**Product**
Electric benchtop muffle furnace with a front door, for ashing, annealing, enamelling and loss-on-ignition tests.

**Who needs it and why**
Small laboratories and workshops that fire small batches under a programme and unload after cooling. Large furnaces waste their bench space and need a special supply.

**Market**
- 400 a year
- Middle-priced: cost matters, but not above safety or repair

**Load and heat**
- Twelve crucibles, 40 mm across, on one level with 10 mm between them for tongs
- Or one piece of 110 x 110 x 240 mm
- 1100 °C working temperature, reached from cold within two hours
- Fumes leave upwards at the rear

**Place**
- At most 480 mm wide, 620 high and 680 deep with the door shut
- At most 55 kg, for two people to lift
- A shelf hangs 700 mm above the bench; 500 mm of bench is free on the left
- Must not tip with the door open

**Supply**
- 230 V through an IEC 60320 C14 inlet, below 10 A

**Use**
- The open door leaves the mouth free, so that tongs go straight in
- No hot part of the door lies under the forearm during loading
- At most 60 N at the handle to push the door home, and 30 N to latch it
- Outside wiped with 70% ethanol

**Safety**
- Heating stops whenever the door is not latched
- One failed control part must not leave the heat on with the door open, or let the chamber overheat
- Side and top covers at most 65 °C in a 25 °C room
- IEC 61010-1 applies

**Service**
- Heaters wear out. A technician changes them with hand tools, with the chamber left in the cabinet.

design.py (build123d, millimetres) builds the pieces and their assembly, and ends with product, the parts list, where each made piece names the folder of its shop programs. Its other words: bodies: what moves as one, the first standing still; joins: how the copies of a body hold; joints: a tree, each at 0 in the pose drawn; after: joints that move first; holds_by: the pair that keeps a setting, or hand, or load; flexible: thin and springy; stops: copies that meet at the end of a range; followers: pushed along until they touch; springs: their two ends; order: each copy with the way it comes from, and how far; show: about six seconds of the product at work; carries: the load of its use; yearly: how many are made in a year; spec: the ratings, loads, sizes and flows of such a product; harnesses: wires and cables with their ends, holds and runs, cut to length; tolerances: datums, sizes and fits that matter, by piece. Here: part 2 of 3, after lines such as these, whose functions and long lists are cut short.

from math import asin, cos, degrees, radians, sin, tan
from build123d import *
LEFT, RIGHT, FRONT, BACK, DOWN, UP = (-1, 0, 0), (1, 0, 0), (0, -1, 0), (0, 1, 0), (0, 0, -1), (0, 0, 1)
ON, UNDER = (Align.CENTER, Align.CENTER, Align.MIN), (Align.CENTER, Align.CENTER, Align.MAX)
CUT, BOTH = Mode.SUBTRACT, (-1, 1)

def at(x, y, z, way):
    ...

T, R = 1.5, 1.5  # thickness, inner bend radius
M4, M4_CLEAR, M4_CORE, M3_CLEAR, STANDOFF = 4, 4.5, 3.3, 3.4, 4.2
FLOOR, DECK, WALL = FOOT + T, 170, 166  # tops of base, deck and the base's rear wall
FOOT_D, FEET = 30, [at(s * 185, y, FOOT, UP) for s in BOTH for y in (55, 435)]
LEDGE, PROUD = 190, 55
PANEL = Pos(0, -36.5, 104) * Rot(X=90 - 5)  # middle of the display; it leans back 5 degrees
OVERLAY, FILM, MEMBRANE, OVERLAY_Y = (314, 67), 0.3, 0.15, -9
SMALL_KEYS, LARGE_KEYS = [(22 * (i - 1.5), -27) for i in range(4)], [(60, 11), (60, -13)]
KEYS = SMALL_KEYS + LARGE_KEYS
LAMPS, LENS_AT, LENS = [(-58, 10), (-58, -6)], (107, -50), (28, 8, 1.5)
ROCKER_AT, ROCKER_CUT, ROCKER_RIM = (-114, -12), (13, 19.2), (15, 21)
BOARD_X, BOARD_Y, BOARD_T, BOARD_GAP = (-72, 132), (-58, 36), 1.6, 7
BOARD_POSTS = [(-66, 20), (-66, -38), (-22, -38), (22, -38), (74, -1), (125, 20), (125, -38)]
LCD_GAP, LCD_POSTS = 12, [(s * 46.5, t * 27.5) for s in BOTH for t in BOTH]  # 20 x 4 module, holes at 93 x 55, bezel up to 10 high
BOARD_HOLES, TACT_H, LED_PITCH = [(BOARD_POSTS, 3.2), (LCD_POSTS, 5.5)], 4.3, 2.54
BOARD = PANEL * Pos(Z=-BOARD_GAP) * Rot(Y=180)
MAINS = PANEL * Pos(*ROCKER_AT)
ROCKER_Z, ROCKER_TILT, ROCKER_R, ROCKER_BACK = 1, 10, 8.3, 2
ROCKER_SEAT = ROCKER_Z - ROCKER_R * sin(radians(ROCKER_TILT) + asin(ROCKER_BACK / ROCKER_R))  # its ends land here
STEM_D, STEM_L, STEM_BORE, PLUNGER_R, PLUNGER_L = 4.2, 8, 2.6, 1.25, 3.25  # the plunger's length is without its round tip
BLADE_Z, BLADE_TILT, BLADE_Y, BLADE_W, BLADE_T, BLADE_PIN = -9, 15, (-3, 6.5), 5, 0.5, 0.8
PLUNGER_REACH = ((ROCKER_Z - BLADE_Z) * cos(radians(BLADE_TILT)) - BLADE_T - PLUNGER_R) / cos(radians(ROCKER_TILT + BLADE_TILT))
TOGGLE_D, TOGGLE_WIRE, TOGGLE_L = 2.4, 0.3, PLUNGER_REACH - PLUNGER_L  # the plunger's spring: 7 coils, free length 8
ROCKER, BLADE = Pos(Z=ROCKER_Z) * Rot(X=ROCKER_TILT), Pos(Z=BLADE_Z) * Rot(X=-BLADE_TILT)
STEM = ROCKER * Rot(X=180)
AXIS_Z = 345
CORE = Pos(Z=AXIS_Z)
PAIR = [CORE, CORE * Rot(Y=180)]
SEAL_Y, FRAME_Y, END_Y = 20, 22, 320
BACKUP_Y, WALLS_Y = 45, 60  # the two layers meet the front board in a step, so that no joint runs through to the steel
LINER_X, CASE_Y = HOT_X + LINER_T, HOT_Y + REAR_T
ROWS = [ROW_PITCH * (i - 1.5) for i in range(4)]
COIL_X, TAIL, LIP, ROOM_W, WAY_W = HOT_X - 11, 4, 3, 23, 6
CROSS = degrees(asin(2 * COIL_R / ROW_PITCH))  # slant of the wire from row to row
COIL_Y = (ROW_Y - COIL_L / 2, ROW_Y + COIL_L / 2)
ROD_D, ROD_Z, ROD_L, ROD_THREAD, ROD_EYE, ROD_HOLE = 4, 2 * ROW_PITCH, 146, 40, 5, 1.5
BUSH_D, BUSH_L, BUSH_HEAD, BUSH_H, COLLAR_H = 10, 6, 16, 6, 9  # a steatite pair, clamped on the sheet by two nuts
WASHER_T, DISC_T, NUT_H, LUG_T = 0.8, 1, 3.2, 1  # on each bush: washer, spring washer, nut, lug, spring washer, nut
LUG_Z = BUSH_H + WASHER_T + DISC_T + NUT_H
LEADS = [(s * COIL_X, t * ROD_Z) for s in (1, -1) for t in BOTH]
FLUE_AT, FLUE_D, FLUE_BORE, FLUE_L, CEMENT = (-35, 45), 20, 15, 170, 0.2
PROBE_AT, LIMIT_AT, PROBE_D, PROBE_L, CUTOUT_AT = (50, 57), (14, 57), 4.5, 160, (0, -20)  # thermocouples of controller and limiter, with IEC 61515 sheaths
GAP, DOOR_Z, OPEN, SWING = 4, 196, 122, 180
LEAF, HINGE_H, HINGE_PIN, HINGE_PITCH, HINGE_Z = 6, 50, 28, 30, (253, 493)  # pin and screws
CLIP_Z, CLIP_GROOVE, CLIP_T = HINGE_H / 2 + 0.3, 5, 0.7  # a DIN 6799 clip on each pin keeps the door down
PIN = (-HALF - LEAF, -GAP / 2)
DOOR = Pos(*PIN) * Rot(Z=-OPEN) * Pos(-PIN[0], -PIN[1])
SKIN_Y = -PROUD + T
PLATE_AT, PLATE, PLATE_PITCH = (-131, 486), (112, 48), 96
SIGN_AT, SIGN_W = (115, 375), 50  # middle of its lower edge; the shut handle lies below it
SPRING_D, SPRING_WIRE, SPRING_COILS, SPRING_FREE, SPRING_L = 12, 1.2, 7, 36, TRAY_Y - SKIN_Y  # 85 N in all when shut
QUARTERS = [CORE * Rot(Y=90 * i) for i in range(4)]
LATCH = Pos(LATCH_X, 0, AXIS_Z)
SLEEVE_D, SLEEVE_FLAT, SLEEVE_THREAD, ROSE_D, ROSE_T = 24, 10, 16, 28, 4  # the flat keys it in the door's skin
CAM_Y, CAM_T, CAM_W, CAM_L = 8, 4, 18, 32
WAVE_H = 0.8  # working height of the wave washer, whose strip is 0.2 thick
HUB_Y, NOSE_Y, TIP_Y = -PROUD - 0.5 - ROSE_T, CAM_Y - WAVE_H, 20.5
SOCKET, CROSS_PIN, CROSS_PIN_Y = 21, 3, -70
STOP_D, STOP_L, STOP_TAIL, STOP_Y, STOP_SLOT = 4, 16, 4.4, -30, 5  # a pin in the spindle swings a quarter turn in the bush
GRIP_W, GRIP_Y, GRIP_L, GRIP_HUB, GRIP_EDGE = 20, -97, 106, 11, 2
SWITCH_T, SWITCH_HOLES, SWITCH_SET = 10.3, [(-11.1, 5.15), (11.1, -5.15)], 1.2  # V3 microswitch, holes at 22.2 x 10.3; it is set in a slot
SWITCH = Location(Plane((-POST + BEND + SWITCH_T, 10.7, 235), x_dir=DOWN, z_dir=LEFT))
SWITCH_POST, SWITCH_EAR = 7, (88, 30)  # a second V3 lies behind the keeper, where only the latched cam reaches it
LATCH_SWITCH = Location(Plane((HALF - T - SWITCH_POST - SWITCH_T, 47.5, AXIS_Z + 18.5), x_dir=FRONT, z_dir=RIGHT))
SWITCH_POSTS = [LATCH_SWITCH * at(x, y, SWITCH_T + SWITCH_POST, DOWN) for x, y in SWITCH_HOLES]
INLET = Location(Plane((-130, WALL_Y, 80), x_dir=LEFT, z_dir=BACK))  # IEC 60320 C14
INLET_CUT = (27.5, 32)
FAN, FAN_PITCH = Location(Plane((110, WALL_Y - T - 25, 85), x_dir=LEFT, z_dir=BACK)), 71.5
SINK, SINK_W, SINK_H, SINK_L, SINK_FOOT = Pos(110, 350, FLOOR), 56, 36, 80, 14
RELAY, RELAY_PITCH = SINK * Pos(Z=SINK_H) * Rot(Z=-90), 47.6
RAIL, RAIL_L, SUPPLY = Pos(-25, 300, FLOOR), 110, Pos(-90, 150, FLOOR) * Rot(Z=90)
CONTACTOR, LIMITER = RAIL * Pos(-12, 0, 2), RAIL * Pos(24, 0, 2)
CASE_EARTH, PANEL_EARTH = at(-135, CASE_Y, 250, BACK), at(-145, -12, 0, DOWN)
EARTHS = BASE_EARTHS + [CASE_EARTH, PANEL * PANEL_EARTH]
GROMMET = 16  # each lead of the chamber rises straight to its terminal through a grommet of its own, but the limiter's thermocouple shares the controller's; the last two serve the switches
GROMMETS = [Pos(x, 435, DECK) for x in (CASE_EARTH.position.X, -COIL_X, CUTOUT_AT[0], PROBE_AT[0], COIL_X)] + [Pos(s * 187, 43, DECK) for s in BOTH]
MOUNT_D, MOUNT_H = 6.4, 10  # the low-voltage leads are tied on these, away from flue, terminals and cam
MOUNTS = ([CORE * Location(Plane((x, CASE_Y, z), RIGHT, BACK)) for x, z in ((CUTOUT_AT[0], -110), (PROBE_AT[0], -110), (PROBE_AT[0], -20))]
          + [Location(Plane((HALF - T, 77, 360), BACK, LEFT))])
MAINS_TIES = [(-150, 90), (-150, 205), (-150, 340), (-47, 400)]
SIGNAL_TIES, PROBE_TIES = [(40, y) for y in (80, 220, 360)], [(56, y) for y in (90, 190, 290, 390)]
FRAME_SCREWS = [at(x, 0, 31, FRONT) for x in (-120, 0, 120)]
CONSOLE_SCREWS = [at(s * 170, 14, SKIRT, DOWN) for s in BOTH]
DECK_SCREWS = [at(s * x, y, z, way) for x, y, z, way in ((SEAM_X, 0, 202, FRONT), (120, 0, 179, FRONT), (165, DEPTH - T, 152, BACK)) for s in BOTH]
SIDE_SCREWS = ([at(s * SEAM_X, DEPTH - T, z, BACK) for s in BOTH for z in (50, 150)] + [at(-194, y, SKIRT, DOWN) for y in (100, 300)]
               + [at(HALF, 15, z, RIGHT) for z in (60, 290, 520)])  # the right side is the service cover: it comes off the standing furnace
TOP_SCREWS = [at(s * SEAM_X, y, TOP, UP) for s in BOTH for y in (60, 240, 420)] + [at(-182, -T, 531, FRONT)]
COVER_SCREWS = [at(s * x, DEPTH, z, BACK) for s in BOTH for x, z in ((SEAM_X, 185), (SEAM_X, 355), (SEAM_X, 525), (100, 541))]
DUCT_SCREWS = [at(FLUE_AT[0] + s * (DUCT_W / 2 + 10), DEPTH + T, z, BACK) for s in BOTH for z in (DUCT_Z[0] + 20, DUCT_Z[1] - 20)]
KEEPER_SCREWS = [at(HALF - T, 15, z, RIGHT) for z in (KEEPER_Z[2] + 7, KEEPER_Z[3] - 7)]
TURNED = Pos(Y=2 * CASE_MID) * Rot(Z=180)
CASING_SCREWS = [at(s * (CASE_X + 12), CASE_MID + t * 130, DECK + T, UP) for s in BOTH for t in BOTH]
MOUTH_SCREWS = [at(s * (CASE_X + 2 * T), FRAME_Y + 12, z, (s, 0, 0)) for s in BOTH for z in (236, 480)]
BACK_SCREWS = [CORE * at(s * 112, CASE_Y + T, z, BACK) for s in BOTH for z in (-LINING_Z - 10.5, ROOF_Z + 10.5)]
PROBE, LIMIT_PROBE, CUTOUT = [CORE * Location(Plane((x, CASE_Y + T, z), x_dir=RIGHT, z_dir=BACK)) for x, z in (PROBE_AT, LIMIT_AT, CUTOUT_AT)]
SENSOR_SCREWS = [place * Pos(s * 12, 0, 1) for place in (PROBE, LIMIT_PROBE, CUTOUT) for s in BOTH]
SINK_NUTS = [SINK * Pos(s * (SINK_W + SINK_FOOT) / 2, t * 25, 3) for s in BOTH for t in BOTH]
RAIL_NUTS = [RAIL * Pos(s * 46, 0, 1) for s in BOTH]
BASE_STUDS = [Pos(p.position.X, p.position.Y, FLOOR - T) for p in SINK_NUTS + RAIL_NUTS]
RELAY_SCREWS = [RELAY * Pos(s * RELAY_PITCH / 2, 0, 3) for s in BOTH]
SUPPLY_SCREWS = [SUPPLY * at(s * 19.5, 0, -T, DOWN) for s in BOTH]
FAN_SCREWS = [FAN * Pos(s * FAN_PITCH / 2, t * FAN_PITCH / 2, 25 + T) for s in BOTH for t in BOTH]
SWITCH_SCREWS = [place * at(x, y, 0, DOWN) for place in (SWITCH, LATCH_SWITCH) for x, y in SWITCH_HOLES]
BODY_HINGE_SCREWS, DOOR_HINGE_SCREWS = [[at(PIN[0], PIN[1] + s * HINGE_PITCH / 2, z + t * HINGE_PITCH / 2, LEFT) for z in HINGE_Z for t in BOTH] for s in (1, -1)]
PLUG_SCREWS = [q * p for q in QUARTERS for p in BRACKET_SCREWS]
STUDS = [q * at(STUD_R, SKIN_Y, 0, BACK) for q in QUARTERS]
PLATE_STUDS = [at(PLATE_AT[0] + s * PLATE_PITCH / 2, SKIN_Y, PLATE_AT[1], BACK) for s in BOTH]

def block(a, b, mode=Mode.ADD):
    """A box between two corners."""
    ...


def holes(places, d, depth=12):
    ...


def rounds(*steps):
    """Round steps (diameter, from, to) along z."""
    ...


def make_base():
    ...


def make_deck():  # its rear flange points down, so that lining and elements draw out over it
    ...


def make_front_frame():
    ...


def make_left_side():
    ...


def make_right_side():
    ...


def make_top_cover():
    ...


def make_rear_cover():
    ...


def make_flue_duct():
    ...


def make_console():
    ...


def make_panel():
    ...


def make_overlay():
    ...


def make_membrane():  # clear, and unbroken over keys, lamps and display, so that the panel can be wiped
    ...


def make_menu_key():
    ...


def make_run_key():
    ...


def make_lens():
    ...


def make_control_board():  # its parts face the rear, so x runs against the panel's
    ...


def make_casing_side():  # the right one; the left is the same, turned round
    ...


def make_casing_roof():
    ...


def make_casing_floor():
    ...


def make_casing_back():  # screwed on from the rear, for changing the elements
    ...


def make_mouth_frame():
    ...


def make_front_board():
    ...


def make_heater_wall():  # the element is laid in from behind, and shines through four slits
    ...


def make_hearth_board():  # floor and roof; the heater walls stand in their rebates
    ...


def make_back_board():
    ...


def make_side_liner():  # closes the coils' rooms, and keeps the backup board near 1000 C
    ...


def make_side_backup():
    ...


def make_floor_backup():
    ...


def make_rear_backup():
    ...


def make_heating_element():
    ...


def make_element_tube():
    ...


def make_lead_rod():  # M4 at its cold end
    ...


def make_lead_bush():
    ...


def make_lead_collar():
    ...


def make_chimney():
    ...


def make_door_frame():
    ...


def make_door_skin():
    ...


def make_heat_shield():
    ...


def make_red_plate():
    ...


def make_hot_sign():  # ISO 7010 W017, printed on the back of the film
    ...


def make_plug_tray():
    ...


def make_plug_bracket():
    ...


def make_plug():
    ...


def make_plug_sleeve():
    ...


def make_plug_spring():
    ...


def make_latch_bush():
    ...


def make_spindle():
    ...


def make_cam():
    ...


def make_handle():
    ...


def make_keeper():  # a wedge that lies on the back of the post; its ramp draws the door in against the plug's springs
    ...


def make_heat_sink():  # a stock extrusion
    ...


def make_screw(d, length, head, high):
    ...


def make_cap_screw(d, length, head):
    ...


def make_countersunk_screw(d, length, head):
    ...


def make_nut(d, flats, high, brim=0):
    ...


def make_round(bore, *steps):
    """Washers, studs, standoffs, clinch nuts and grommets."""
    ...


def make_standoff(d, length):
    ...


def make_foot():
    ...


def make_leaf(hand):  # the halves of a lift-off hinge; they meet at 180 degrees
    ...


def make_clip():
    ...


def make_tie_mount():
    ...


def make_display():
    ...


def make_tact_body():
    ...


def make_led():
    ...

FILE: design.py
def make_rocker_housing():
    half, throw = BLADE_W / 2 + 0.1, BLADE_Y[1] * sin(radians(BLADE_TILT))
    shut = BLADE_Z + throw + BLADE_T * cos(radians(BLADE_TILT))
    with BuildPart() as housing:
        Box(*ROCKER_RIM, 2, align=ON)
        Box(ROCKER_CUT[0] - 0.3, ROCKER_CUT[1] - 0.3, 12.5, align=UNDER)
        with BuildSketch(Plane.YZ):  # snaps
            Polygon((-9.4, -T), (-10.1, -T - 0.6), (-9.4, -8), (9.4, -8), (10.1, -T - 0.6), (9.4, -T), align=None)
        extrude(amount=3, both=True)
        block((-5.65, -8.45, ROCKER_SEAT), (5.65, 8.45, 2), CUT)
        with Locations((0, 0, -12.5), (0, 7, -12.5)):
            Box(4.8, 0.8, 7.5, align=UNDER)
        with Locations(at(0, 0, ROCKER_Z, RIGHT)):
            Cylinder(0.65, 12.2, mode=CUT)
        block((-half, -8.45, BLADE_Z - throw), (half, 8.45, ROCKER_SEAT), CUT)  # the open blade rests on this floor
        block((-half, -0.4, BLADE_Z - throw), (half, 0.4, BLADE_Z - BLADE_PIN / 2))  # the middle tab carries the blade
        block((-half, 5.5, shut), (half, 7.4, shut + 0.8))  # the outer tab's fixed contact
        holes([at(s * half, 0, BLADE_Z, (-s, 0, 0)) for s in BOTH], BLADE_PIN + 0.1, 1)
    return housing.part


def make_rocker():
    with BuildPart() as rocker:
        with BuildSketch(Plane.YZ.shift_origin((0, 0, ROCKER_Z))):
            Circle(ROCKER_R)
            Polygon((0, 1.3), (ROCKER_R, 2.8), (ROCKER_R, -ROCKER_BACK), (-ROCKER_R, -ROCKER_BACK), (-ROCKER_R, 2.8),
                    align=None, rotation=ROCKER_TILT, mode=Mode.INTERSECT)
        extrude(amount=5.5, both=True)
        with Locations(at(0, 0, ROCKER_Z, RIGHT)):
            Cylinder(0.6, 12.1)
        with Locations(STEM):  # holds spring and plunger
            rounds((STEM_D, 0, STEM_L))
        holes([ROCKER], STEM_BORE, STEM_L)
    return rocker.part


def make_rocker_plunger():
    with BuildPart() as plunger:
        rounds((2 * PLUNGER_R, -PLUNGER_L, 0))
        Sphere(PLUNGER_R, arc_size1=0, align=ON)
    return plunger.part


def make_contact_blade():
    with BuildPart() as blade:
        block((-BLADE_W / 2, BLADE_Y[0], 0), (BLADE_W / 2, BLADE_Y[1], BLADE_T))
        Cylinder(BLADE_PIN / 2, BLADE_W + 2, rotation=(0, 90, 0))
    return blade.part


LEVER_AT = (-11.5, 8.2, 5.15)


def make_switch_body():
    with BuildPart() as body:
        Box(27.8, 15.9, SWITCH_T, align=ON)
        with Locations((-11.5, 8.15, 1.2), (-11.5, 8.15, 9.1)):
            Box(3, 2, 2.4)
        with Locations(LEVER_AT):
            Cylinder(0.8, 8.3, mode=CUT)
        holes([Pos(x, y, SWITCH_T) for x, y in SWITCH_HOLES], 3.1)
        block((-9.25, -16, 2.75), (-8.75, -7.95, 7.55))  # common
        for y in (4.5, -1.5):  # normally closed, normally open
            block((13.9, y - 0.25, 2.75), (21.9, y + 0.25, 7.55))
    return body.part


def make_switch_lever(length, roller=False):
    with BuildPart() as lever:
        with Locations(Pos(*LEVER_AT) * Rot(Z=6.9)):
            Cylinder(0.7, 8.1)
            block((0, 0.4, -2.2), (length, 0.9, 2.2))
            if roller:
                block((length - 1.5, 0.4, -2.2), (length + 1.5, 3.8, 2.2))
                with Locations((length, 3.6)):
                    Cylinder(2.4, 3.2)
    return lever.part


def make_inlet():
    with BuildPart() as inlet:
        Box(31, 36, 3, align=ON)
        with BuildSketch():
            RectangleRounded(INLET_CUT[0] - 0.4, INLET_CUT[1] - 0.4, 2.3)
        extrude(amount=-24)
        with BuildSketch(Plane.XZ):  # snaps
            Polygon((-14.4, -T), (-13.2, -8), (13.2, -8), (14.4, -T), align=None)
        extrude(amount=4, both=True)
        with BuildSketch(Plane.XY.offset(3)):
            Polygon((-12.3, -3.3), (12.3, -3.3), (12.3, 8.3), (7.3, 13.3), (-7.3, 13.3), (-12.3, 8.3), align=None)
        extrude(amount=-16.5, mode=CUT)
        block((-12, -14.2, 3), (12, -6.2, 2.5), CUT)  # fuse drawer
        with Locations((-7, 3, -14), (7, 3, -14), (0, 7, -14)):
            Box(2, 4, 15.5, align=ON)
            Box(0.8, 6.3, 18, align=UNDER)
    return inlet.part


def make_fan_frame():
    with BuildPart() as frame:
        with BuildSketch(Plane.XY, Plane.XY.offset(21)):
            RectangleRounded(80, 80, 3.5)
        extrude(amount=4)
        rounds((79.6, 0, 25))
        Hole(38.2)
        rounds((35, 0, 3), (3, 0, 12))
        with PolarLocations(0, 2, 0, 180):
            Box(78, 4, 3, align=ON)
        with GridLocations(FAN_PITCH, FAN_PITCH, 2, 2):
            Hole(2.15)
    return frame.part


def make_fan_rotor():
    with BuildPart() as rotor:
        rounds((35, 3.4, 24))
        with PolarLocations(26, 7), Locations((0, 0, 14)):
            Box(20, 22, 1.2, rotation=(45, 0, 0))
        holes([Pos(Z=12)], 3.06)
    return rotor.part


def make_relay():
    with BuildPart() as relay:
        Box(60, 45, 23, align=ON)
        for s in BOTH:
            block((s * 18.8, -5, 3), (s * 30, 5, 23), CUT)
            for t in BOTH:  # terminals
                block((s * 18.3, t * 7.2, 15), (s * 30, t * 18.2, 23), CUT)
        with GridLocations(RELAY_PITCH, 0, 2, 1):
            Hole(2.25)
    return relay.part


def make_rail():  # top hat 35 x 7.5, EN 60715
    with BuildPart() as rail:
        for half, low, mode in ((13.5, 0, Mode.ADD), (17.5, 6.5, Mode.ADD), (12.5, 1, CUT)):
            block((-RAIL_L / 2, -half, low), (RAIL_L / 2, half, 7.5), mode)
        holes([RAIL.inverse() * p for p in RAIL_NUTS], M4_CLEAR)
    return rail.part


def make_rail_unit(width, *steps):
    """Contactor and limiter: a case of steps (depth, height) that snaps on the rail."""
    with BuildPart() as case:
        for depth, height in steps:
            Box(width, depth, height, align=ON)
        Box(width, 33.8, 5.5, align=ON, mode=CUT)
        block((-width / 2, -17.6, 4.4), (width / 2, 17.6, 5.5), CUT)
    return case.part


def make_supply():
    with BuildPart() as supply:
        block((-31.25, -25.5, 0), (17.25, 25.5, 28))
        block((17.25, -25.5, 0), (31.25, 25.5, 15))  # terminals
        with GridLocations(39, 0, 2, 1):
            Cylinder(1.5, 2, align=ON, mode=CUT)
    return supply.part


def sensor_flange():
    with BuildSketch() as ears:
        SlotOverall(32, 10)
        with GridLocations(24, 0, 2, 1):
            Circle(1.7, mode=CUT)
    extrude(ears.sketch, 1)


def make_thermocouple():
    with BuildPart() as probe:
        sensor_flange()
        rounds((PROBE_D, -PROBE_L, 0), (8, 0, 8))
        block((-8, -8, 8), (8, 12, 18))  # terminal block
    return probe.part


def make_cutout():
    with BuildPart() as cutout:
        sensor_flange()
        rounds((16.2, 0, 4.5), (15, 0, 13))
        with Locations((0, -6, 13), (0, 6, 13)):
            Box(6.3, 0.8, 9, align=ON)
    return cutout.part


if __name__ == "__main__":
    screw, small_screw = make_screw(3.5, 9.5, 6.6, 2.9), make_screw(2.9, 9.5, 5.5, 2.4)
    hinge_screw, clinch_nut = make_countersunk_screw(5, 12, 11.2), make_round(5, (6.4, -0.9, 0), (8.7, 0, 2))
    nut, stud, run_key, led = make_nut(4, 7, NUT_H), make_round(0, (4, 0, 12)), make_run_key(), make_led()
    casing_side, heater_wall, hearth_board = make_casing_side(), make_heater_wall(), make_hearth_board()
    side_backup, floor_backup, element, element_tube = make_side_backup(), make_floor_backup(), make_heating_element(), make_element_tube()
    lead_rod, lead_bush, plug_bracket, plug_spring = make_lead_rod(), make_lead_bush(), make_plug_bracket(), make_plug_spring()
    foot, menu_key, tact_body, lock_nut = make_foot(), make_menu_key(), make_tact_body(), make_nut(6, 10, 6)
    body_leaf, door_leaf, lead_collar, flange_nut = make_leaf(1), make_leaf(-1), make_lead_collar(), make_nut(4, 7, 4.6, 10)
    switch_body, washer = make_switch_body(), make_round(6.4, (12, 0, 1.6))
    bushes = [CORE * at(x, CASE_Y + T, z, BACK) for x, z in LEADS]
    spindle = DOOR * LATCH * Rot(X=-90)
    assembly = Compound(children=[
        make_base(),  # Base-1
        *[p * Pos(Z=T) * clinch_nut for p in FEET],  # Foot nut
        *[p * foot for p in FEET],  # Foot
        *[p * at(0, 0, -4.2, DOWN) * make_screw(5, 12, 9.5, 3.7) for p in FEET],  # Foot screw
        make_front_frame(),  # Front frame-1
        *[p * screw for p in FRAME_SCREWS],  # Frame screw
        make_deck(),  # Deck-1
        *[p * screw for p in DECK_SCREWS],  # Deck screw
        *[p * make_round(11, (20, 0, 2), (GROMMET, -T, 0), (18, -T - 2, -T)) for p in GROMMETS],  # Grommet
        make_left_side(),  # Left side-1
        make_right_side(),  # Right side-1
        *[p * screw for p in SIDE_SCREWS],  # Side screw
        make_top_cover(),  # Top cover-1
        *[p * screw for p in TOP_SCREWS],  # Top screw
        make_rear_cover(),  # Rear cover-1
        *[p * screw for p in COVER_SCREWS],  # Cover screw
        make_flue_duct(),  # Flue duct-1
        *[p * screw for p in DUCT_SCREWS],  # Duct screw
        make_keeper(),  # Keeper-1
        *[p * make_screw(4, 10, 8, 3.1) for p in KEEPER_SCREWS],  # Keeper screw

        make_console(),  # Console-1
        *[p * screw for p in CONSOLE_SCREWS],  # Console screw
        PANEL * make_panel(),  # Panel-1
        PANEL * make_membrane(),  # Membrane-1
        PANEL * Pos(Z=MEMBRANE) * make_overlay(),  # Overlay-1
        PANEL * Pos(*LENS_AT) * make_lens(),  # Lens-1
        *[PANEL * Pos(*p) * menu_key for p in SMALL_KEYS],  # Menu key
        PANEL * Pos(*LARGE_KEYS[0]) * run_key,  # Start key-1
        PANEL * Pos(*LARGE_KEYS[1]) * run_key,  # Stop key-1
        BOARD * make_control_board(),  # Control board-1
        *[PANEL * at(*p, 0, DOWN) * make_round(3, (STANDOFF, 0, BOARD_GAP)) for p in BOARD_POSTS],  # Board standoff
        *[PANEL * at(*p, -BOARD_GAP - BOARD_T, DOWN) * make_screw(3, 6, 5.6, 2.4) for p in BOARD_POSTS],  # Board screw
        *[PANEL * Pos(*p, -BOARD_GAP) * tact_body for p in KEYS],  # Tact switch
        *[PANEL * Pos(*p, -BOARD_GAP) * make_round(0, (3.5, 2.7, TACT_H)) for p in KEYS],  # Tact button
        *[PANEL * Pos(*p, -5.5) * led for p in LAMPS],  # Status LED
        PANEL * Pos(*LENS_AT, -BOARD_GAP) * led,  # Alarm LED-1
        PANEL * Pos(Z=-LCD_GAP) * make_display(),  # Display-1
        *[PANEL * at(*p, 0, DOWN) * make_standoff(2.5, LCD_GAP) for p in LCD_POSTS],  # Display standoff
        *[PANEL * at(*p, -LCD_GAP - 1.6, DOWN) * make_screw(2.5, 6, 5, 2.1) for p in LCD_POSTS],  # Display screw
        MAINS * make_rocker_housing(),  # Mains switch-1
        MAINS * make_rocker(),  # Mains rocker-1
        MAINS * STEM * make_round(TOGGLE_D - 2 * TOGGLE_WIRE, (TOGGLE_D, 0, TOGGLE_L)),  # Rocker spring-1
        MAINS * STEM * Pos(Z=PLUNGER_REACH) * make_rocker_plunger(),  # Rocker plunger-1
        MAINS * BLADE * make_contact_blade(),  # Contact blade-1

        INLET * make_inlet(),  # Mains inlet-1
        FAN * make_fan_frame(),  # Fan-1
        FAN * make_fan_rotor(),  # Fan rotor-1
        *[p * make_screw(4, 12, 8, 3.1) for p in FAN_SCREWS],  # Fan screw
        *[p * at(0, 0, -T - 4, DOWN) * make_nut(4, 7, 5) for p in FAN_SCREWS],  # Fan nut
        SINK * make_heat_sink(),  # Heat sink-1
        RELAY * make_relay(),  # Solid state relay-1
        *[p * make_screw(4, 10, 8, 3.1) for p in RELAY_SCREWS],  # Relay screw
        RAIL * make_rail(),  # Rail-1
        *[p * stud for p in BASE_STUDS],  # Base stud
        *[p * flange_nut for p in SINK_NUTS + RAIL_NUTS],  # Base nut
        CONTACTOR * make_rail_unit(45, (58, 56.6), (34.8, 78.5)),  # Contactor-1
        LIMITER * make_rail_unit(22.5, (90, 70), (60, 100)),  # Temperature limiter-1
        SUPPLY * make_supply(),  # Power supply-1
        *[p * make_screw(3, 3, 5.6, 2.4) for p in SUPPLY_SCREWS],  # Supply screw
        *[p * stud for p in EARTHS],  # Earth stud
        *[p * Pos(Z=T + 1) * flange_nut for p in EARTHS],  # Earth nut
        SWITCH * switch_body,  # Door switch-1
        SWITCH * make_switch_lever(25, roller=True),  # Switch lever-1
        LATCH_SWITCH * switch_body,  # Latch switch-1
        LATCH_SWITCH * make_switch_lever(50),  # Latch switch lever-1
        *[p * make_round(3, (STANDOFF, 0, SWITCH_POST)) for p in SWITCH_POSTS],  # Switch standoff
        *[p * make_cap_screw(3, 16, 5.5) for p in SWITCH_SCREWS],  # Switch screw
        *[SWITCH * Pos(*p, SWITCH_T + T) * make_nut(3, 5.5, 4) for p in SWITCH_HOLES],  # Switch nut

        casing_side,  # Casing side-1
        TURNED * casing_side,  # Casing side-2
        CORE * make_casing_roof(),  # Casing roof-1
        CORE * make_casing_floor(),  # Casing floor-1
        make_casing_back(),  # Casing back-1
        *[p * make_tie_mount() for p in MOUNTS],  # Tie mount
        make_mouth_frame(),  # Mouth frame-1
        *[p * screw for p in CASING_SCREWS],  # Casing screw
        *[p * screw for p in MOUTH_SCREWS],  # Mouth screw
        *[p * screw for p in BACK_SCREWS],  # Back screw
        CORE * make_front_board(),  # Front board-1
        *[p * heater_wall for p in PAIR],  # Heater wall
        *[p * hearth_board for p in PAIR],  # Hearth board
        CORE * make_back_board(),  # Back board-1
        *[p * make_side_liner() for p in PAIR],  # Side liner
        *[p * side_backup for p in PAIR],  # Side backup
        *[p * floor_backup for p in PAIR],  # Floor backup
        CORE * make_rear_backup(),  # Rear backup-1
        *[p * Pos(X=COIL_X) * element for p in PAIR],  # Heating element
        *[p * at(COIL_X, (WALLS_Y + END_Y) / 2, z, BACK) * element_tube for p in PAIR for z in ROWS],  # Element tube
        *[p * Pos(COIL_X, COIL_Y[1], s * ROD_Z) * Rot(Y=CROSS - 90) * Rot(X=-90) * lead_rod for p in PAIR for s in BOTH],  # Lead rod
        *[p * lead_bush for p in bushes],  # Lead bush
        *[p * at(0, 0, -T, DOWN) * lead_collar for p in bushes],  # Lead collar
        *[p * at(0, 0, -T - COLLAR_H, DOWN) * nut for p in bushes],  # Collar nut
        *[p * Pos(Z=BUSH_H) * make_round(4.3, (9, 0, WASHER_T)) for p in bushes],  # Lead washer
        *[p * Pos(Z=z) * make_round(4.3, (9, 0, DISC_T)) for z in (BUSH_H + WASHER_T, LUG_Z + LUG_T) for p in bushes],  # Spring washer
        *[p * Pos(Z=LUG_Z - NUT_H) * nut for p in bushes],  # Lead nut
        *[p * Pos(Z=LUG_Z + LUG_T + DISC_T) * nut for p in bushes],  # Terminal nut
        CORE * at(FLUE_AT[0], END_Y, FLUE_AT[1], BACK) * make_chimney(),  # Chimney-1
        *[p * make_thermocouple() for p in (PROBE, LIMIT_PROBE)],  # Thermocouple
        CUTOUT * make_cutout(),  # Thermal cut-out-1
        *[p * small_screw for p in SENSOR_SCREWS],  # Sensor screw

        *[Pos(*PIN, z) * body_leaf for z in HINGE_Z],  # Body hinge leaf
        *[Pos(*PIN, z + CLIP_Z) * make_clip() for z in HINGE_Z],  # Hinge clip
        *[p * hinge_screw for p in BODY_HINGE_SCREWS],  # Body hinge screw
        *[p * at(0, 0, -LEAF - 2 * T, DOWN) * clinch_nut for p in BODY_HINGE_SCREWS],  # Body hinge nut
        *[DOOR * Pos(*PIN, z) * door_leaf for z in HINGE_Z],  # Door hinge leaf
        *[DOOR * p * hinge_screw for p in DOOR_HINGE_SCREWS],  # Door hinge screw
        *[DOOR * p * at(0, 0, -LEAF - T, DOWN) * clinch_nut for p in DOOR_HINGE_SCREWS],  # Door hinge nut
        DOOR * make_door_frame(),  # Door frame-1
        DOOR * make_door_skin(),  # Door skin-1
        DOOR * Pos(0, SKIN_Y, AXIS_Z) * Rot(X=-90) * make_heat_shield(),  # Heat shield-1
        DOOR * Pos(PLATE_AT[0], SKIN_Y, PLATE_AT[1]) * Rot(X=-90) * make_red_plate(),  # Red plate-1
        DOOR * Pos(SIGN_AT[0], -PROUD, SIGN_AT[1]) * Rot(X=90) * make_hot_sign(),  # Hot sign-1
        *[DOOR * p * make_round(0, (5.5, 0, 1), (4, 0, 10)) for p in PLATE_STUDS],  # Plate stud
        *[DOOR * p * Pos(Z=T) * flange_nut for p in PLATE_STUDS],  # Plate nut
        *[DOOR * p * make_round(0, (7.5, 0, 1), (6, 0, 40)) for p in STUDS],  # Plug stud
        *[DOOR * p * plug_spring for p in STUDS],  # Plug spring
        *[DOOR * p * Pos(Z=1) * make_plug_sleeve() for p in STUDS],  # Plug sleeve
        *[DOOR * p * Pos(Z=SPRING_L + T) * washer for p in STUDS],  # Plug washer
        *[DOOR * p * Pos(Z=SPRING_L + T + 1.6) * lock_nut for p in STUDS],  # Plug nut
        DOOR * CORE * make_plug_tray(),  # Plug tray-1
        DOOR * CORE * make_plug(),  # Plug-1
        *[DOOR * p * plug_bracket for p in QUARTERS],  # Plug bracket
        *[DOOR * p * make_screw(3.5, 22, 6.6, 2.9) for p in PLUG_SCREWS],  # Plug screw
        spindle * make_latch_bush(),  # Latch bush-1
        spindle * Pos(Z=-GAP) * make_round(SLEEVE_THREAD, (SLEEVE_D, 0, 8)),  # Bush nut-1
        spindle * make_spindle(),  # Spindle-1
        spindle * Pos(Z=NOSE_Y) * make_round(10.2, (16, 0, WAVE_H)),  # Wave washer-1
        DOOR * LATCH * Pos(Y=CAM_Y + CAM_T) * Rot(X=90) * make_cam(),  # Cam-1
        spindle * Pos(Z=CAM_Y + CAM_T) * washer,  # Cam washer-1
        spindle * Pos(Z=CAM_Y + CAM_T + 1.6) * lock_nut,  # Cam nut-1
        DOOR * LATCH * make_handle(),  # Handle-1
        DOOR * LATCH * at(GRIP_W / 2, CROSS_PIN_Y, 0, RIGHT) * make_round(1.8, (CROSS_PIN, -GRIP_W, 0)),  # Handle pin-1
        spindle * at(STOP_TAIL, 0, STOP_Y, RIGHT) * make_round(2.4, (STOP_D, -STOP_L, 0)),  # Stop pin-1
    ])

GREY, WHITE = "#666a73 paint", "#f6f3ea ceramic fibre"
STEEL, GALVANISED, STAINLESS = "steel DC01", "galvanised steel DX51D", "stainless steel 304"
FIBRE, ACETAL = "ceramic fibre board", "acetal (POM)"


def made(name, material, finish, folder=None):
    return {name: {"folder": folder or name.lower().replace(" ", "_"), "material": material, "finish": finish}}


def unit(names, bought, material, finish, grams, **more):
    return {name: {"bought": bought, "material": material, "finish": finish, "grams": grams, **more} for name in names.split(", ")}


def standard(names, bought, **more):
    return {name: {"bought": bought, **more} for name in names.split(", ")}


def thread(male, d, pitch, a, b, x=0):
    return {"male": male, "d": d, "pitch": pitch, "from": [x, 0, a], "to": [x, 0, b]}


def copies(name, count, first=1):
    return [f"{name}-{i}" for i in range(first, first + count)]


def point(place, *p):
    return [round(v, 3) for v in (place * Pos(*p)).position]


def way(place, v=UP):
    return [round(a - b, 5) for a, b in zip((place * Pos(*v)).position, place.position)]


def put(names, toward=None, travel=60):
    return {"put": [names] if isinstance(names, str) else names, **({"from": toward, "travel": travel} if toward else {})}


def drive(name, places, travel=30, frame=Location()):
    """A step for each way from which these screws go in."""
    ways = {}
    for copy, place in zip(copies(name, len(places)), places):
        ways.setdefault(tuple(way(frame * place)), []).append(copy)
    return [put(names, toward, travel) for toward, names in ways.items()]


def joined(names, to, how):
    return [[name, to, how] for name in names]


KEY_CAPS = copies("Menu key", 4) + ["Start key-1", "Stop key-1"]
MAINS_UNIT = "mains rocker switch, snap-in, 21 x 15, single pole, 10 A 250 V, 3 N"
MAINS_COPIES = ["Mains switch-1", "Mains rocker-1", "Rocker spring-1", "Rocker plunger-1", "Contact blade-1"]
KEY_JOINTS = ["menu 1", "menu 2", "menu 3", "menu 4", "start", "stop"]
INSIDE, OUTSIDE, FACE, BEHIND = way(DOOR, BACK), way(DOOR, FRONT), way(PANEL), way(PANEL, DOWN)
DOOR_COPIES = (["Door frame-1", "Door skin-1", "Heat shield-1", "Red plate-1", "Hot sign-1", "Latch bush-1", "Bush nut-1", "Wave washer-1"]
               + [c for name in ("Door hinge leaf", "Plate stud", "Plate nut") for c in copies(name, 2)]
               + [c for name in ("Door hinge screw", "Door hinge nut", "Plug stud", "Plug sleeve", "Plug spring", "Plug washer", "Plug nut") for c in copies(name, 4)])


def heater_steps(i):
    """An element is welded to its rods, gets its tubes and is laid in its wall."""
    rods, tubes = copies("Lead rod", 2, 2 * i + 1), copies("Element tube", 4, 4 * i + 1)
    return {"group": f"heater {i + 1}", "steps": [
        {"group": f"element {i + 1}", "steps": [
            put(f"Heating element-{i + 1}"), put(rods[0], way(PAIR[i] * Rot(Y=CROSS), DOWN), 10), put(rods[1], way(PAIR[i] * Rot(Y=CROSS)), 10),
            put(tubes, FRONT, 300)]},
        put(f"@element {i + 1}"), put(f"Heater wall-{i + 1}", way(PAIR[i], LEFT), 30)]}


def end(on, by, place, out, *pins):
    """A wire end on a bought unit; its pins and the way out are in the unit's own coordinates."""
    middle = sum(map(Vector, pins), Vector()) / len(pins)
    return {"on": on, "by": by, "at": point(place, *middle), "out": way(place, out), "pins": {str(i): point(place, *p) for i, p in enumerate(pins, 1)}}


def ring(on, at, out):
    return {"on": on, "by": "ring M4", "at": at, "out": out}


def ties(name, places, lift):
    return {f"{name}{i}": {"tie": "Base-1", "at": [x, y, FLOOR + lift], "along": BACK} for i, (x, y) in enumerate(places, 1)}


def through(grommet):
    return [point(grommet, 0, 0, z) for z in (-20, 20)]


def mount(i, lift):
    return {"tie": f"Tie mount-{i + 1}", "at": point(MOUNTS[i], 0, 0, MOUNT_H + lift), "along": UP}


def later(step, **places):
    """Ends and holds that are made after a later step than the rest of their harness."""
    return {name: {**place, "after": step} for name, place in places.items()}


def socket(ref):
    return {"board": "Control board-1", "ref": ref}


HAND = point(DOOR * LATCH, 0, GRIP_Y + 6, GRIP_L - 30)
LATCH_DRAG = ["Wave washer-1", ["Handle-1", "Latch bush-1"], ["Cam-1", "Keeper-1"], *copies("Plug spring", 4)]
TERMINALS = [point(CORE, x, CASE_Y + T + LUG_Z, z) for x, z in LEADS]
COMMON, CONTACT = (-9, -12, 5.15), (18, -1.5, 5.15)  # tabs of a V3 switch
# Inlet, switch, contactor and solid state relay feed the two elements in series.
# Door switch, latch switch, limiter and cut-out lie in series with the contactor's coil, whatever the controller does.
# The limiter reads a thermocouple of its own, opens at 1150 C and stays open until the mains is switched off.
# The cut-out guards the 180 C leads on the casing's back, which runs at 100 C.
# Base, casing, console and supply have earth leads; the covers are earthed by their screws on bare seats. The door carries nothing electric.
HEAVY, LIGHT, HOT, AMPS = "1.5 mm2 silicone ", "0.75 mm2 silicone ", "1.5 mm2 PTFE ", 8.7
BASE_OPEN, DECK_ON, CHAMBER_ON = "Frame screw-1", "Deck screw-1", "Casing screw-1"  # the base is wired before the deck roofs it
HARNESSES = [
    {"name": "Display", "after": "Display screw-1",
     "ends": {"J2": socket("J2"), "lcd": {"on": "Display-1", "by": "Dupont 4", "at": point(PANEL, -40.7, 19.8, -LCD_GAP - 6), "out": LEFT, "row": way(PANEL, FRONT)}},
     "runs": [["J2", 160, point(PANEL, 30, 20, -32), point(PANEL, -60, 20, -32), "lcd"]],
     "wires": [[net, f"J2.{i}", f"lcd.{i}", f"AWG26 {colour}", 0.06] for i, (net, colour) in enumerate(zip(("GND", "+5V", "SDA5", "SCL5"), ("black", "red", "white", "yellow")), 1)]},
    {"name": "Mains", "after": BASE_OPEN,
     "ends": {"inlet": end("Mains inlet-1", "spade 6.3", INLET, DOWN, (-7, 3, -28), (7, 3, -28)),
              "rocker": end("Mains switch-1", "spade 4.8", MAINS, DOWN, (0, 0, -16), (0, 7, -16)),
              "line": end("Contactor-1", "ferrule", CONTACTOR, FRONT, (-15, -29, 43), (-5, -29, 43)),
              "supply": end("Power supply-1", "ferrule", SUPPLY, RIGHT, (31.25, 16, 10), (31.25, 8, 10), (31.25, 0, 10)),
              "bond": ring("Earth stud-2", point(EARTHS[1], 0, 0, T), FRONT), **later(CHAMBER_ON, casing=ring("Earth stud-4", point(CASE_EARTH, 0, 0, T), DOWN))},
     "holds": ties("m", MAINS_TIES[:3], 4.5),
     "runs": [["rocker", 200, "m1", 120, "m2", 170, "m3", 125, "inlet"], ["m2", 150, "line"], ["m2", 70, "supply"],
              ["m3", 85, "bond", 270, *through(GROMMETS[0]), "casing"]],
     "wires": [["L", "inlet.1", "rocker.1", HEAVY + "brown", AMPS], ["L on", "rocker.2", "line.1", HEAVY + "brown", AMPS], ["N", "inlet.2", "line.2", HEAVY + "blue", AMPS],
               ["L on", "line.1", "supply.1", LIGHT + "brown", 0.2], ["N", "line.2", "supply.2", LIGHT + "blue", 0.2],
               ["PE", "bond.1", "supply.3", LIGHT + "green-yellow"], ["PE", "bond.1", "casing.1", HEAVY + "green-yellow"]]},
    {"name": "Earth", "after": BASE_OPEN,
     "ends": {"inlet": end("Mains inlet-1", "spade 6.3", INLET, DOWN, (0, 7, -28)), "stud": ring("Earth stud-1", point(EARTHS[0], 0, 0, T), FRONT)},
     "runs": [["inlet", 130, "stud"]], "wires": [["PE", "inlet.1", "stud.1", HEAVY + "green-yellow"]]},
    {"name": "Console earth", "after": "Display screw-1",
     "ends": {**later("Console screw-1", base=ring("Earth stud-3", point(EARTHS[2], 0, 0, T), FRONT)),
              "panel": ring("Earth stud-5", point(EARTHS[4], 0, 0, T), way(PANEL, FRONT))},
     "runs": [["base", 210, "panel"]], "wires": [["PE", "base.1", "panel.1", HEAVY + "green-yellow"]]},
    {"name": "Heater", "after": BASE_OPEN,
     "ends": {"load": end("Contactor-1", "ferrule", CONTACTOR, BACK, (-15, 29, 43), (-5, 29, 43)),
              "relay": end("Solid state relay-1", "ferrule", RELAY, LEFT, (-24.3, -12.7, 17.5), (-24.3, 12.7, 17.5)),
              **later(CHAMBER_ON, right=ring("Lead rod-1", TERMINALS[0], DOWN), left=ring("Lead rod-4", TERMINALS[2], DOWN))},
     "holds": ties("h", MAINS_TIES[3:], 3.5),
     "runs": [["load", 85, "h1", 285, *through(GROMMETS[1]), "left"], ["h1", 215, "relay", 235, *through(GROMMETS[4]), "right"]],
     "wires": [["L safe", "load.1", "relay.1", HEAVY + "brown", AMPS], ["Heat", "relay.2", "right.1", HOT + "brown", AMPS], ["N safe", "load.2", "left.1", HOT + "blue", AMPS]]},
    {"name": "Link", "after": CHAMBER_ON,
     "ends": {"right": ring("Lead rod-2", TERMINALS[1], UP), "left": ring("Lead rod-3", TERMINALS[3], UP)},
     "runs": [{"via": ["right", 242, *[point(CORE, x, 435, z) for x, z in ((COIL_X, 100), (60, 120), (-60, 120), (-COIL_X, 100))], "left"], "dressed": True}],
     "wires": [["Link", "right.1", "left.1", HOT + "black", AMPS]]},

    {"name": "Control", "after": BASE_OPEN,
     "ends": {**{ref: socket(ref) for ref in ("J1", "J3", "J4")},
              "supply": end("Power supply-1", "ferrule", SUPPLY, RIGHT, (31.25, -16, 10), (31.25, -8, 10)),
              "coil": end("Contactor-1", "ferrule", CONTACTOR, FRONT, (10, -29, 18), (17, -29, 18)),
              "limiter": end("Temperature limiter-1", "ferrule", LIMITER, FRONT, *[(5 * i - 7.5, -45, 60) for i in range(4)]),
              "relay": end("Solid state relay-1", "ferrule", RELAY, RIGHT, (24.3, -12.7, 16.5), (24.3, 12.7, 16.5)),
              "fan": end("Fan-1", "lead", FAN, DOWN, (38, -2, 0), (38, 2, 0)),
              **later(DECK_ON, door_in=end("Door switch-1", "spade 4.8", SWITCH, FRONT, COMMON), door_out=end("Door switch-1", "spade 4.8", SWITCH, RIGHT, CONTACT),
                      latch_in=end("Latch switch-1", "solder", LATCH_SWITCH, LEFT, COMMON), latch_out=end("Latch switch-1", "solder", LATCH_SWITCH, FRONT, CONTACT)),
              **later(CHAMBER_ON, cutout=end("Thermal cut-out-1", "spade 6.3", CUTOUT, UP, (0, -6, 17), (0, 6, 17)))},
     "holds": {**ties("s", SIGNAL_TIES, 5), **later(CHAMBER_ON, k=mount(0, 2)),
               **later(DECK_ON, latch=mount(3, 2), door={"at": point(GROMMETS[5], 0, 0, 8), "along": UP})},
     "runs": [["J1", 180, "s1", 145, "s2", 145, "s3", 265, *through(GROMMETS[2]), "k", 110, "cutout"],
              ["J3", 190, "s1"], ["J4", 180, "s1"], ["s2", 160, "supply"], ["s2", 90, "coil"], ["s2", 90, "limiter"], ["s2", 145, "relay"], ["s3", 125, "fan"],
              ["s1", 340, through(GROMMETS[5])[0], "door", 80, "door_in"], ["door", 45, "door_out"],
              ["s1", 455, *through(GROMMETS[6]), "latch", 30, "latch_in"], ["latch", 90, point(LATCH_SWITCH, -5, -30, 5), "latch_out"]],
     "wires": [[net, a, b, f"AWG22 {colour}", amps] for net, a, b, colour, amps in (
         ("VIN", "supply.1", "J1.1", "red", 0.3), ("GND", "supply.2", "J1.2", "black", 0.3),
         ("VIN", "supply.1", "limiter.1", "red", 0.08), ("GND", "supply.2", "limiter.2", "black", 0.08),
         ("COIL", "J3.1", "coil.1", "grey", 0.17), ("CHAIN", "J3.2", "coil.2", "orange", 0.17),
         ("RELAY", "J3.3", "relay.1", "violet", 0.01), ("+24V", "J3.4", "relay.2", "red", 0.01),
         ("+24V", "J3.5", "fan.1", "red", 0.1), ("GND", "J3.6", "fan.2", "black", 0.1),
         ("+24V", "J4.1", "door_in.1", "silicone red", 0.17), ("SHUT", "door_out.1", "latch_in.1", "silicone black", 0.17),
         ("DOOR", "J4.2", "latch_out.1", "silicone black", 0.17), ("DOOR", "J4.4", "limiter.3", "white", 0.17),
         ("LIMIT", "limiter.4", "cutout.1", "silicone white", 0.17), ("CHAIN", "J4.5", "cutout.2", "silicone orange", 0.17))]},
    {"name": "Thermocouple", "after": BASE_OPEN,
     "ends": {"J5": socket("J5"), "limiter": end("Temperature limiter-1", "screw", LIMITER, BACK, (-2.5, 45, 60), (2.5, 45, 60)),
              **later(CHAMBER_ON, probe=end("Thermocouple-1", "screw", PROBE, BACK, (-2.5, 12, 13), (2.5, 12, 13)),
                      second=end("Thermocouple-2", "screw", LIMIT_PROBE, BACK, (-2.5, 12, 13), (2.5, 12, 13)))},
     "holds": {**ties("t", PROBE_TIES, 2), **later(CHAMBER_ON, k1=mount(1, 3.5), k2=mount(2, 3.5)), "y": {"at": point(GROMMETS[3], 0, 0, -25), "along": UP}},
     "runs": [["J5", 230, "t1", 101, "t2", 101, "t3", 101, "t4", 155, "y", 95, "k1", 91, "k2", 62, "probe"], ["k2", 78, "second"], ["y", 135, "limiter"]],
     "cables": [{"kind": "2x0.22 screened thermocouple cable, PTFE", "d": 3, "from": start, "to": to,
                 "cores": [[net + "+", "1", "1", "green", 0], [net + "-", "2", "2", "white", 0]]} for start, to, net in (("probe", "J5", "TC"), ("second", "limiter", "TL"))]},
]

product = {
    "name": "Benchtop muffle furnace, 7 L, 1100 C",
    "yearly": 400,
    "pieces": {
        **{k: v for name in ("Base", "Deck", "Front frame", "Left side", "Right side", "Top cover", "Rear cover", "Console", "Panel", "Door frame",
                             "Door skin", "Mouth frame") for k, v in made(name, STEEL, GREY).items()},
        # The casing's shell is left bright: it radiates little, and the covers stay near 50 C
        **{k: v for name in ("Casing side", "Casing roof", "Casing floor") for k, v in made(name, GALVANISED, "zinc steel").items()},
        # The paint of casing back, tray and mouth frame is a heat-resisting powder
        **{k: v for name in ("Casing back", "Plug tray") for k, v in made(name, STEEL, "#4c4c50 paint").items()},
        **{k: v for name in ("Flue duct", "Cam", "Plug bracket", "Plug spring") for k, v in made(name, STAINLESS, "stainless steel").items()},
        # The backup boards are of the 1260 C grade; the plug and all boards that face chamber or coils are of the 1430 C grade
        **{k: v for name in ("Front board", "Heater wall", "Hearth board", "Back board", "Side liner", "Side backup", "Floor backup", "Rear backup", "Plug")
           for k, v in made(name, FIBRE, WHITE).items()},
        **made("Heat shield", FIBRE, "#cfcdc2 ceramic fibre"), **made("Red plate", STEEL, "#b1242d paint"),
        **made("Overlay", "PET", "#403e42 plastic"), **made("Lens", "PET", "#a02838 plastic"),
        **made("Hot sign", "PET", "#f0c020 plastic"),
        "Membrane": {"folder": "membrane", "material": "PET", "finish": "clear", "flexible": True},
        **made("Menu key", ACETAL, "#c4d0e2 plastic"), **made("Start key", ACETAL, "#3fae6a plastic", "run_key"),
        **made("Stop key", ACETAL, "#d8403a plastic", "run_key"), **made("Control board", "FR4", "green"),
        **made("Heating element", "kanthal FeCrAl", "#8a8478 oxidised steel"),
        **made("Element tube", "ceramic Al2O3", "white ceramic"),  # the 60 % grade, mullite C610, good for 1400 C
        **made("Lead bush", "ceramic steatite", "white ceramic"), **made("Lead collar", "ceramic steatite", "white ceramic"),
        **made("Chimney", "ceramic C410", "white ceramic"),
        **made("Handle", "aluminium 6061-T6", "#2c2c2e anodised aluminium"),
        "Lead rod": {"folder": "lead_rod", "material": "kanthal FeCrAl", "finish": "steel", "threads": [thread(True, ROD_D, 0.7, ROD_L - ROD_EYE - ROD_THREAD, ROD_L - ROD_EYE)]},
        **made("Latch bush", "brass C360", "nickel"), **made("Plug sleeve", "brass C360", "nickel"), **made("Spindle", "stainless steel 303", "stainless steel"),
        **made("Heat sink", "aluminium 6063-T6", "aluminium"), **made("Keeper", "mild steel S235", "blackened steel"),
        **standard("Frame screw, Deck screw, Side screw, Top screw, Cover screw, Duct screw, Console screw, Casing screw, Mouth screw, Back screw", "TAPPING 3.5x9.5"),
        **standard("Sensor screw", "TAPPING 2.9x9.5"), **standard("Plug screw", "TAPPING 3.5x22"),
        **standard("Switch screw", "ISO4762 M3x16"), **standard("Switch nut", "ISO10511 M3"), **standard("Fan screw", "ISO7045 M4x12"), **standard("Fan nut", "ISO10511 M4"),
        # Keeper and hinge screws are set with thread lock
        **standard("Foot screw", "ISO7045 M5x12"), **standard("Relay screw, Keeper screw", "ISO7045 M4x10"),
        **standard("Board screw", "ISO7045 M3x6"), **standard("Supply screw", "ISO7045 M3x3"), **standard("Display screw", "ISO7045 M2.5x6"),
        **standard("Body hinge screw, Door hinge screw", "ISO10642 M5x12"), **standard("Foot nut, Body hinge nut, Door hinge nut", "CLINCH M5"),
        **standard("Collar nut, Lead nut, Terminal nut", "ISO4032 M4", material=STAINLESS, finish="stainless steel"), **standard("Earth stud, Base stud", "STUD M4x12"),
        **standard("Board standoff", f"STANDOFF M3x{BOARD_GAP}"), **standard("Switch standoff", f"STANDOFF M3x{SWITCH_POST}"),
        **unit("Tie mount", "self-clinching cable tie mount, steel, hole 6.4", "mild steel S235", "blackened steel", 3.9),
        **unit("Display standoff", f"self-clinching standoff M2.5 x {LCD_GAP}, closed head", "mild steel S235", GREY, 0.8, threads=[thread(False, 2.5, 0.45, T, LCD_GAP)]),
        **standard("Cam washer, Plug washer", "ISO7089 M6"), **standard("Hinge clip", f"DIN6799 {CLIP_GROOVE}"),
        **standard("Lead washer", "ISO7089 M4", material=STAINLESS, finish="stainless steel"),
        **unit("Spring washer", "conical spring washer DIN 6796 M4, 4.3 x 9 x 1, A2", STAINLESS, "stainless steel", 0.4),
        **unit("Wave washer", "wave spring washer 10 x 16 x 0.2, for 10 mm shaft, 30 N", "spring steel", "steel", 0.19, flexible=True),
        **unit("Earth nut, Base nut, Plate nut", "flange lock nut M4, serrated", "mild steel S235", "zinc steel", 1.4, threads=[thread(False, 4, 0.7, 0, 4.6)]),
        **unit("Plug nut, Cam nut", "all-metal lock nut ISO 7042 M6", "mild steel S235", "zinc steel", 2.5, threads=[thread(False, 6, 1, 0, 6)]),
        **unit("Plug stud", "weld stud M6 x 40, ISO 13918 PT, steel 4.8, copper plated", "mild steel S235", "steel", 7.5, threads=[thread(True, 6, 1, 2, 40)]),
        **unit("Plate stud", "weld stud M4 x 10, ISO 13918 PT, steel 4.8, copper plated", "mild steel S235", "steel", 0.9, threads=[thread(True, 4, 0.7, 2, 10)]),
        **unit("Stop pin", "slotted spring pin ISO 8752 4 x 16, heavy duty, 11.24 kN", "spring steel", "blackened steel", 0.9, flexible=True),
        **unit("Bush nut", "round nut M16x1 with pin holes, 24 x 8, brass", "brass", "nickel", 16, threads=[thread(False, SLEEVE_THREAD, 1, 0, 8)]),
        **unit("Handle pin", "slotted spring pin ISO 8752 3 x 20, heavy duty, 6.32 kN", "spring steel", "blackened steel", 0.7, flexible=True),
        **unit("Body hinge leaf", "lift-off surface hinge 50 x 50 for M5, die-cast, half with grooved steel pin 6", "zinc", "#3a3a3c paint", 50),
        **unit("Door hinge leaf", "lift-off surface hinge 50 x 50 for M5, die-cast, half with bore", "zinc", "#3a3a3c paint", 42),
        **unit("Foot", "rubber foot 30 x 15, screw hole M5, 21 kg", "rubber", "black rubber", 10.7),
        **unit("Grommet", "silicone grommet, hole 16, bore 11, for sheet of 1.5", "silicone", "black rubber", 1.1, flexible=True),
        **unit("Display", "LCD module with I2C backpack 2004, 20 x 4, 98 x 60, 5 V", "glass", "#79829d plastic, lit", 72),
        **unit("Tact switch, Tact button", "tactile switch 6 x 6 x 4.3, surface mount, 2.6 N", "pa6", "black plastic", 0.14),
        **unit("Status LED", "LED 3 mm, green, 2 V 5 mA", "epoxy", "#9fb8a0 plastic", 0.1), **unit("Alarm LED", "LED 3 mm, red, 2 V 5 mA", "epoxy", "red plastic", 0.1),
        **unit("Mains switch", MAINS_UNIT, "pa66", "black plastic", 2.7), **unit("Mains rocker", MAINS_UNIT, "pa66", "black plastic", 1),
        **unit("Rocker plunger", MAINS_UNIT, "pa66", "white plastic", 0.02), **unit("Contact blade", MAINS_UNIT, "brass", "silver", 0.22),
        **unit("Rocker spring", MAINS_UNIT, "spring steel", "steel", 0.03),
        **unit("Door switch", "V3 microswitch with roller lever, 5 A 250 V", "pbt", "black plastic", 6.1),
        **unit("Switch lever", "V3 microswitch with roller lever, 5 A 250 V", STAINLESS, "stainless steel", 0.8),
        **unit("Latch switch", "V3 microswitch with plain lever 50, 5 A 250 V", "pbt", "black plastic", 6.1),
        **unit("Latch switch lever", "V3 microswitch with plain lever 50, 5 A 250 V", STAINLESS, "stainless steel", 0.9),
        **unit("Mains inlet", "IEC appliance inlet C14, 10 A, with fuse 5 x 20 T 10 A fitted, snap-in, 1.5 mm panel", "pa6", "black plastic", 18),
        **unit("Fan, Fan rotor", "axial fan 80 x 80 x 25, 24 V, 64 m3/h", "pbt, glass-filled", "black plastic", 37),
        **unit("Solid state relay", "solid state relay 25 A, 24 to 380 V AC, control 3 to 32 V DC", "potted plastic on aluminium", "white plastic", 103),
        **unit("Rail", f"DIN rail 35 x 7.5, {RAIL_L} long", "mild steel S235", "zinc steel", 37),
        **unit("Contactor", "contactor for 35 mm rail, snap-on, 3-pole, 20 A resistive, coil 24 V DC 4 W", "PA6-GF30 V0", "light grey plastic", 130),
        **unit("Temperature limiter", "temperature limiter for 35 mm rail, snap-on, type K input, latching, set to 1150 C, 24 V DC 2 W, contact 3 A", "PA6-GF30 V0", "light grey plastic", 150),
        **unit("Power supply", "enclosed power supply 24 V 15 W, 0.625 A, 62.5 x 51 x 28", "aluminium", "aluminium", 130,
               threads=[thread(False, 3, 0.5, 0, 2, s * 19.5) for s in BOTH]),
        **unit("Thermocouple", f"thermocouple type K, {PROBE_D} x {PROBE_L}, insulated junction, nickel alloy sheath, 1150 C, flange, ceramic terminal block",
               "nickel alloy 625", "#6a6450 oxidised steel", 29),
        **unit("Thermal cut-out", "thermal cut-out 170 C, bimetal disc, ceramic body, opens when hot, with bracket, 10 A", "ceramic steatite", "white ceramic", 8),
    },
    "bodies": {
        "cabinet": ["Base-1"], "door": DOOR_COPIES,
        "plug": ["Plug tray-1", "Plug-1"] + copies("Plug bracket", 4) + copies("Plug screw", 8),
        "handle": ["Spindle-1", "Handle-1", "Handle pin-1", "Stop pin-1", "Cam-1", "Cam washer-1", "Cam nut-1"],
        "lever": ["Switch lever-1"], "long lever": ["Latch switch lever-1"], "rocker": ["Mains rocker-1", "Rocker spring-1"], "rotor": ["Fan rotor-1"],
        "plunger": ["Rocker plunger-1"], "blade": ["Contact blade-1"],
        **{name: [cap, button] for name, cap, button in zip(KEY_JOINTS, KEY_CAPS, copies("Tact button", 6))},  # a key lies between its button and the membrane
    },
    "joins": [
        # These nuts, studs, mounts and standoffs are self-clinching: the sheet flows into their undercuts
        *joined(copies("Foot nut", 4) + copies("Earth stud", 3) + copies("Base stud", 6), "Base-1", "press"),
        *joined(["Earth stud-4"] + copies("Tie mount", 3), "Casing back-1", "press"),
        *joined(copies("Body hinge nut", 4) + copies("Switch standoff", 2) + ["Tie mount-4"], "Front frame-1", "press"), *joined(copies("Door hinge nut", 4), "Door frame-1", "press"),
        *joined(copies("Board standoff", 7) + copies("Display standoff", 4) + ["Earth stud-5"], "Panel-1", "press"),
        ["Panel-1", "Console-1", "weld"], ["Door skin-1", "Door frame-1", "weld"],  # TIG
        *joined(copies("Casing side", 2), "Casing floor-1", "weld"), *joined(copies("Casing side", 2), "Casing roof-1", "weld"),  # spot welds
        *joined(copies("Plug stud", 4) + copies("Plate stud", 2), "Door skin-1", "weld"),  # stud welds
        *[[f"Lead rod-{i + 1}", f"Heating element-{i // 2 + 1}", "weld"] for i in range(4)],  # TIG
        ["Chimney-1", "Rear backup-1", "glue"],  # refractory cement
        ["Heat shield-1", "Door skin-1", "glue"],  # heat-resisting silicone
        ["Membrane-1", "Panel-1", "glue"], ["Overlay-1", "Membrane-1", "glue"], ["Lens-1", "Panel-1", "glue"], ["Hot sign-1", "Door skin-1", "glue"],
        *joined(copies("Tact switch", 6) + copies("Status LED", 2) + ["Alarm LED-1"], "Control board-1", "solder"),
        ["Mains switch-1", "Panel-1", "snap"], ["Mains inlet-1", "Base-1", "snap"], *joined(["Contactor-1", "Temperature limiter-1"], "Rail-1", "snap"),
        *[[clip, leaf, "snap"] for clip, leaf in zip(copies("Hinge clip", 2), copies("Body hinge leaf", 2))],
        *joined(copies("Grommet", 7), "Deck-1", "snap"), ["Handle pin-1", "Handle-1", "press"], *joined(["Handle pin-1", "Stop pin-1"], "Spindle-1", "press"),
    ],
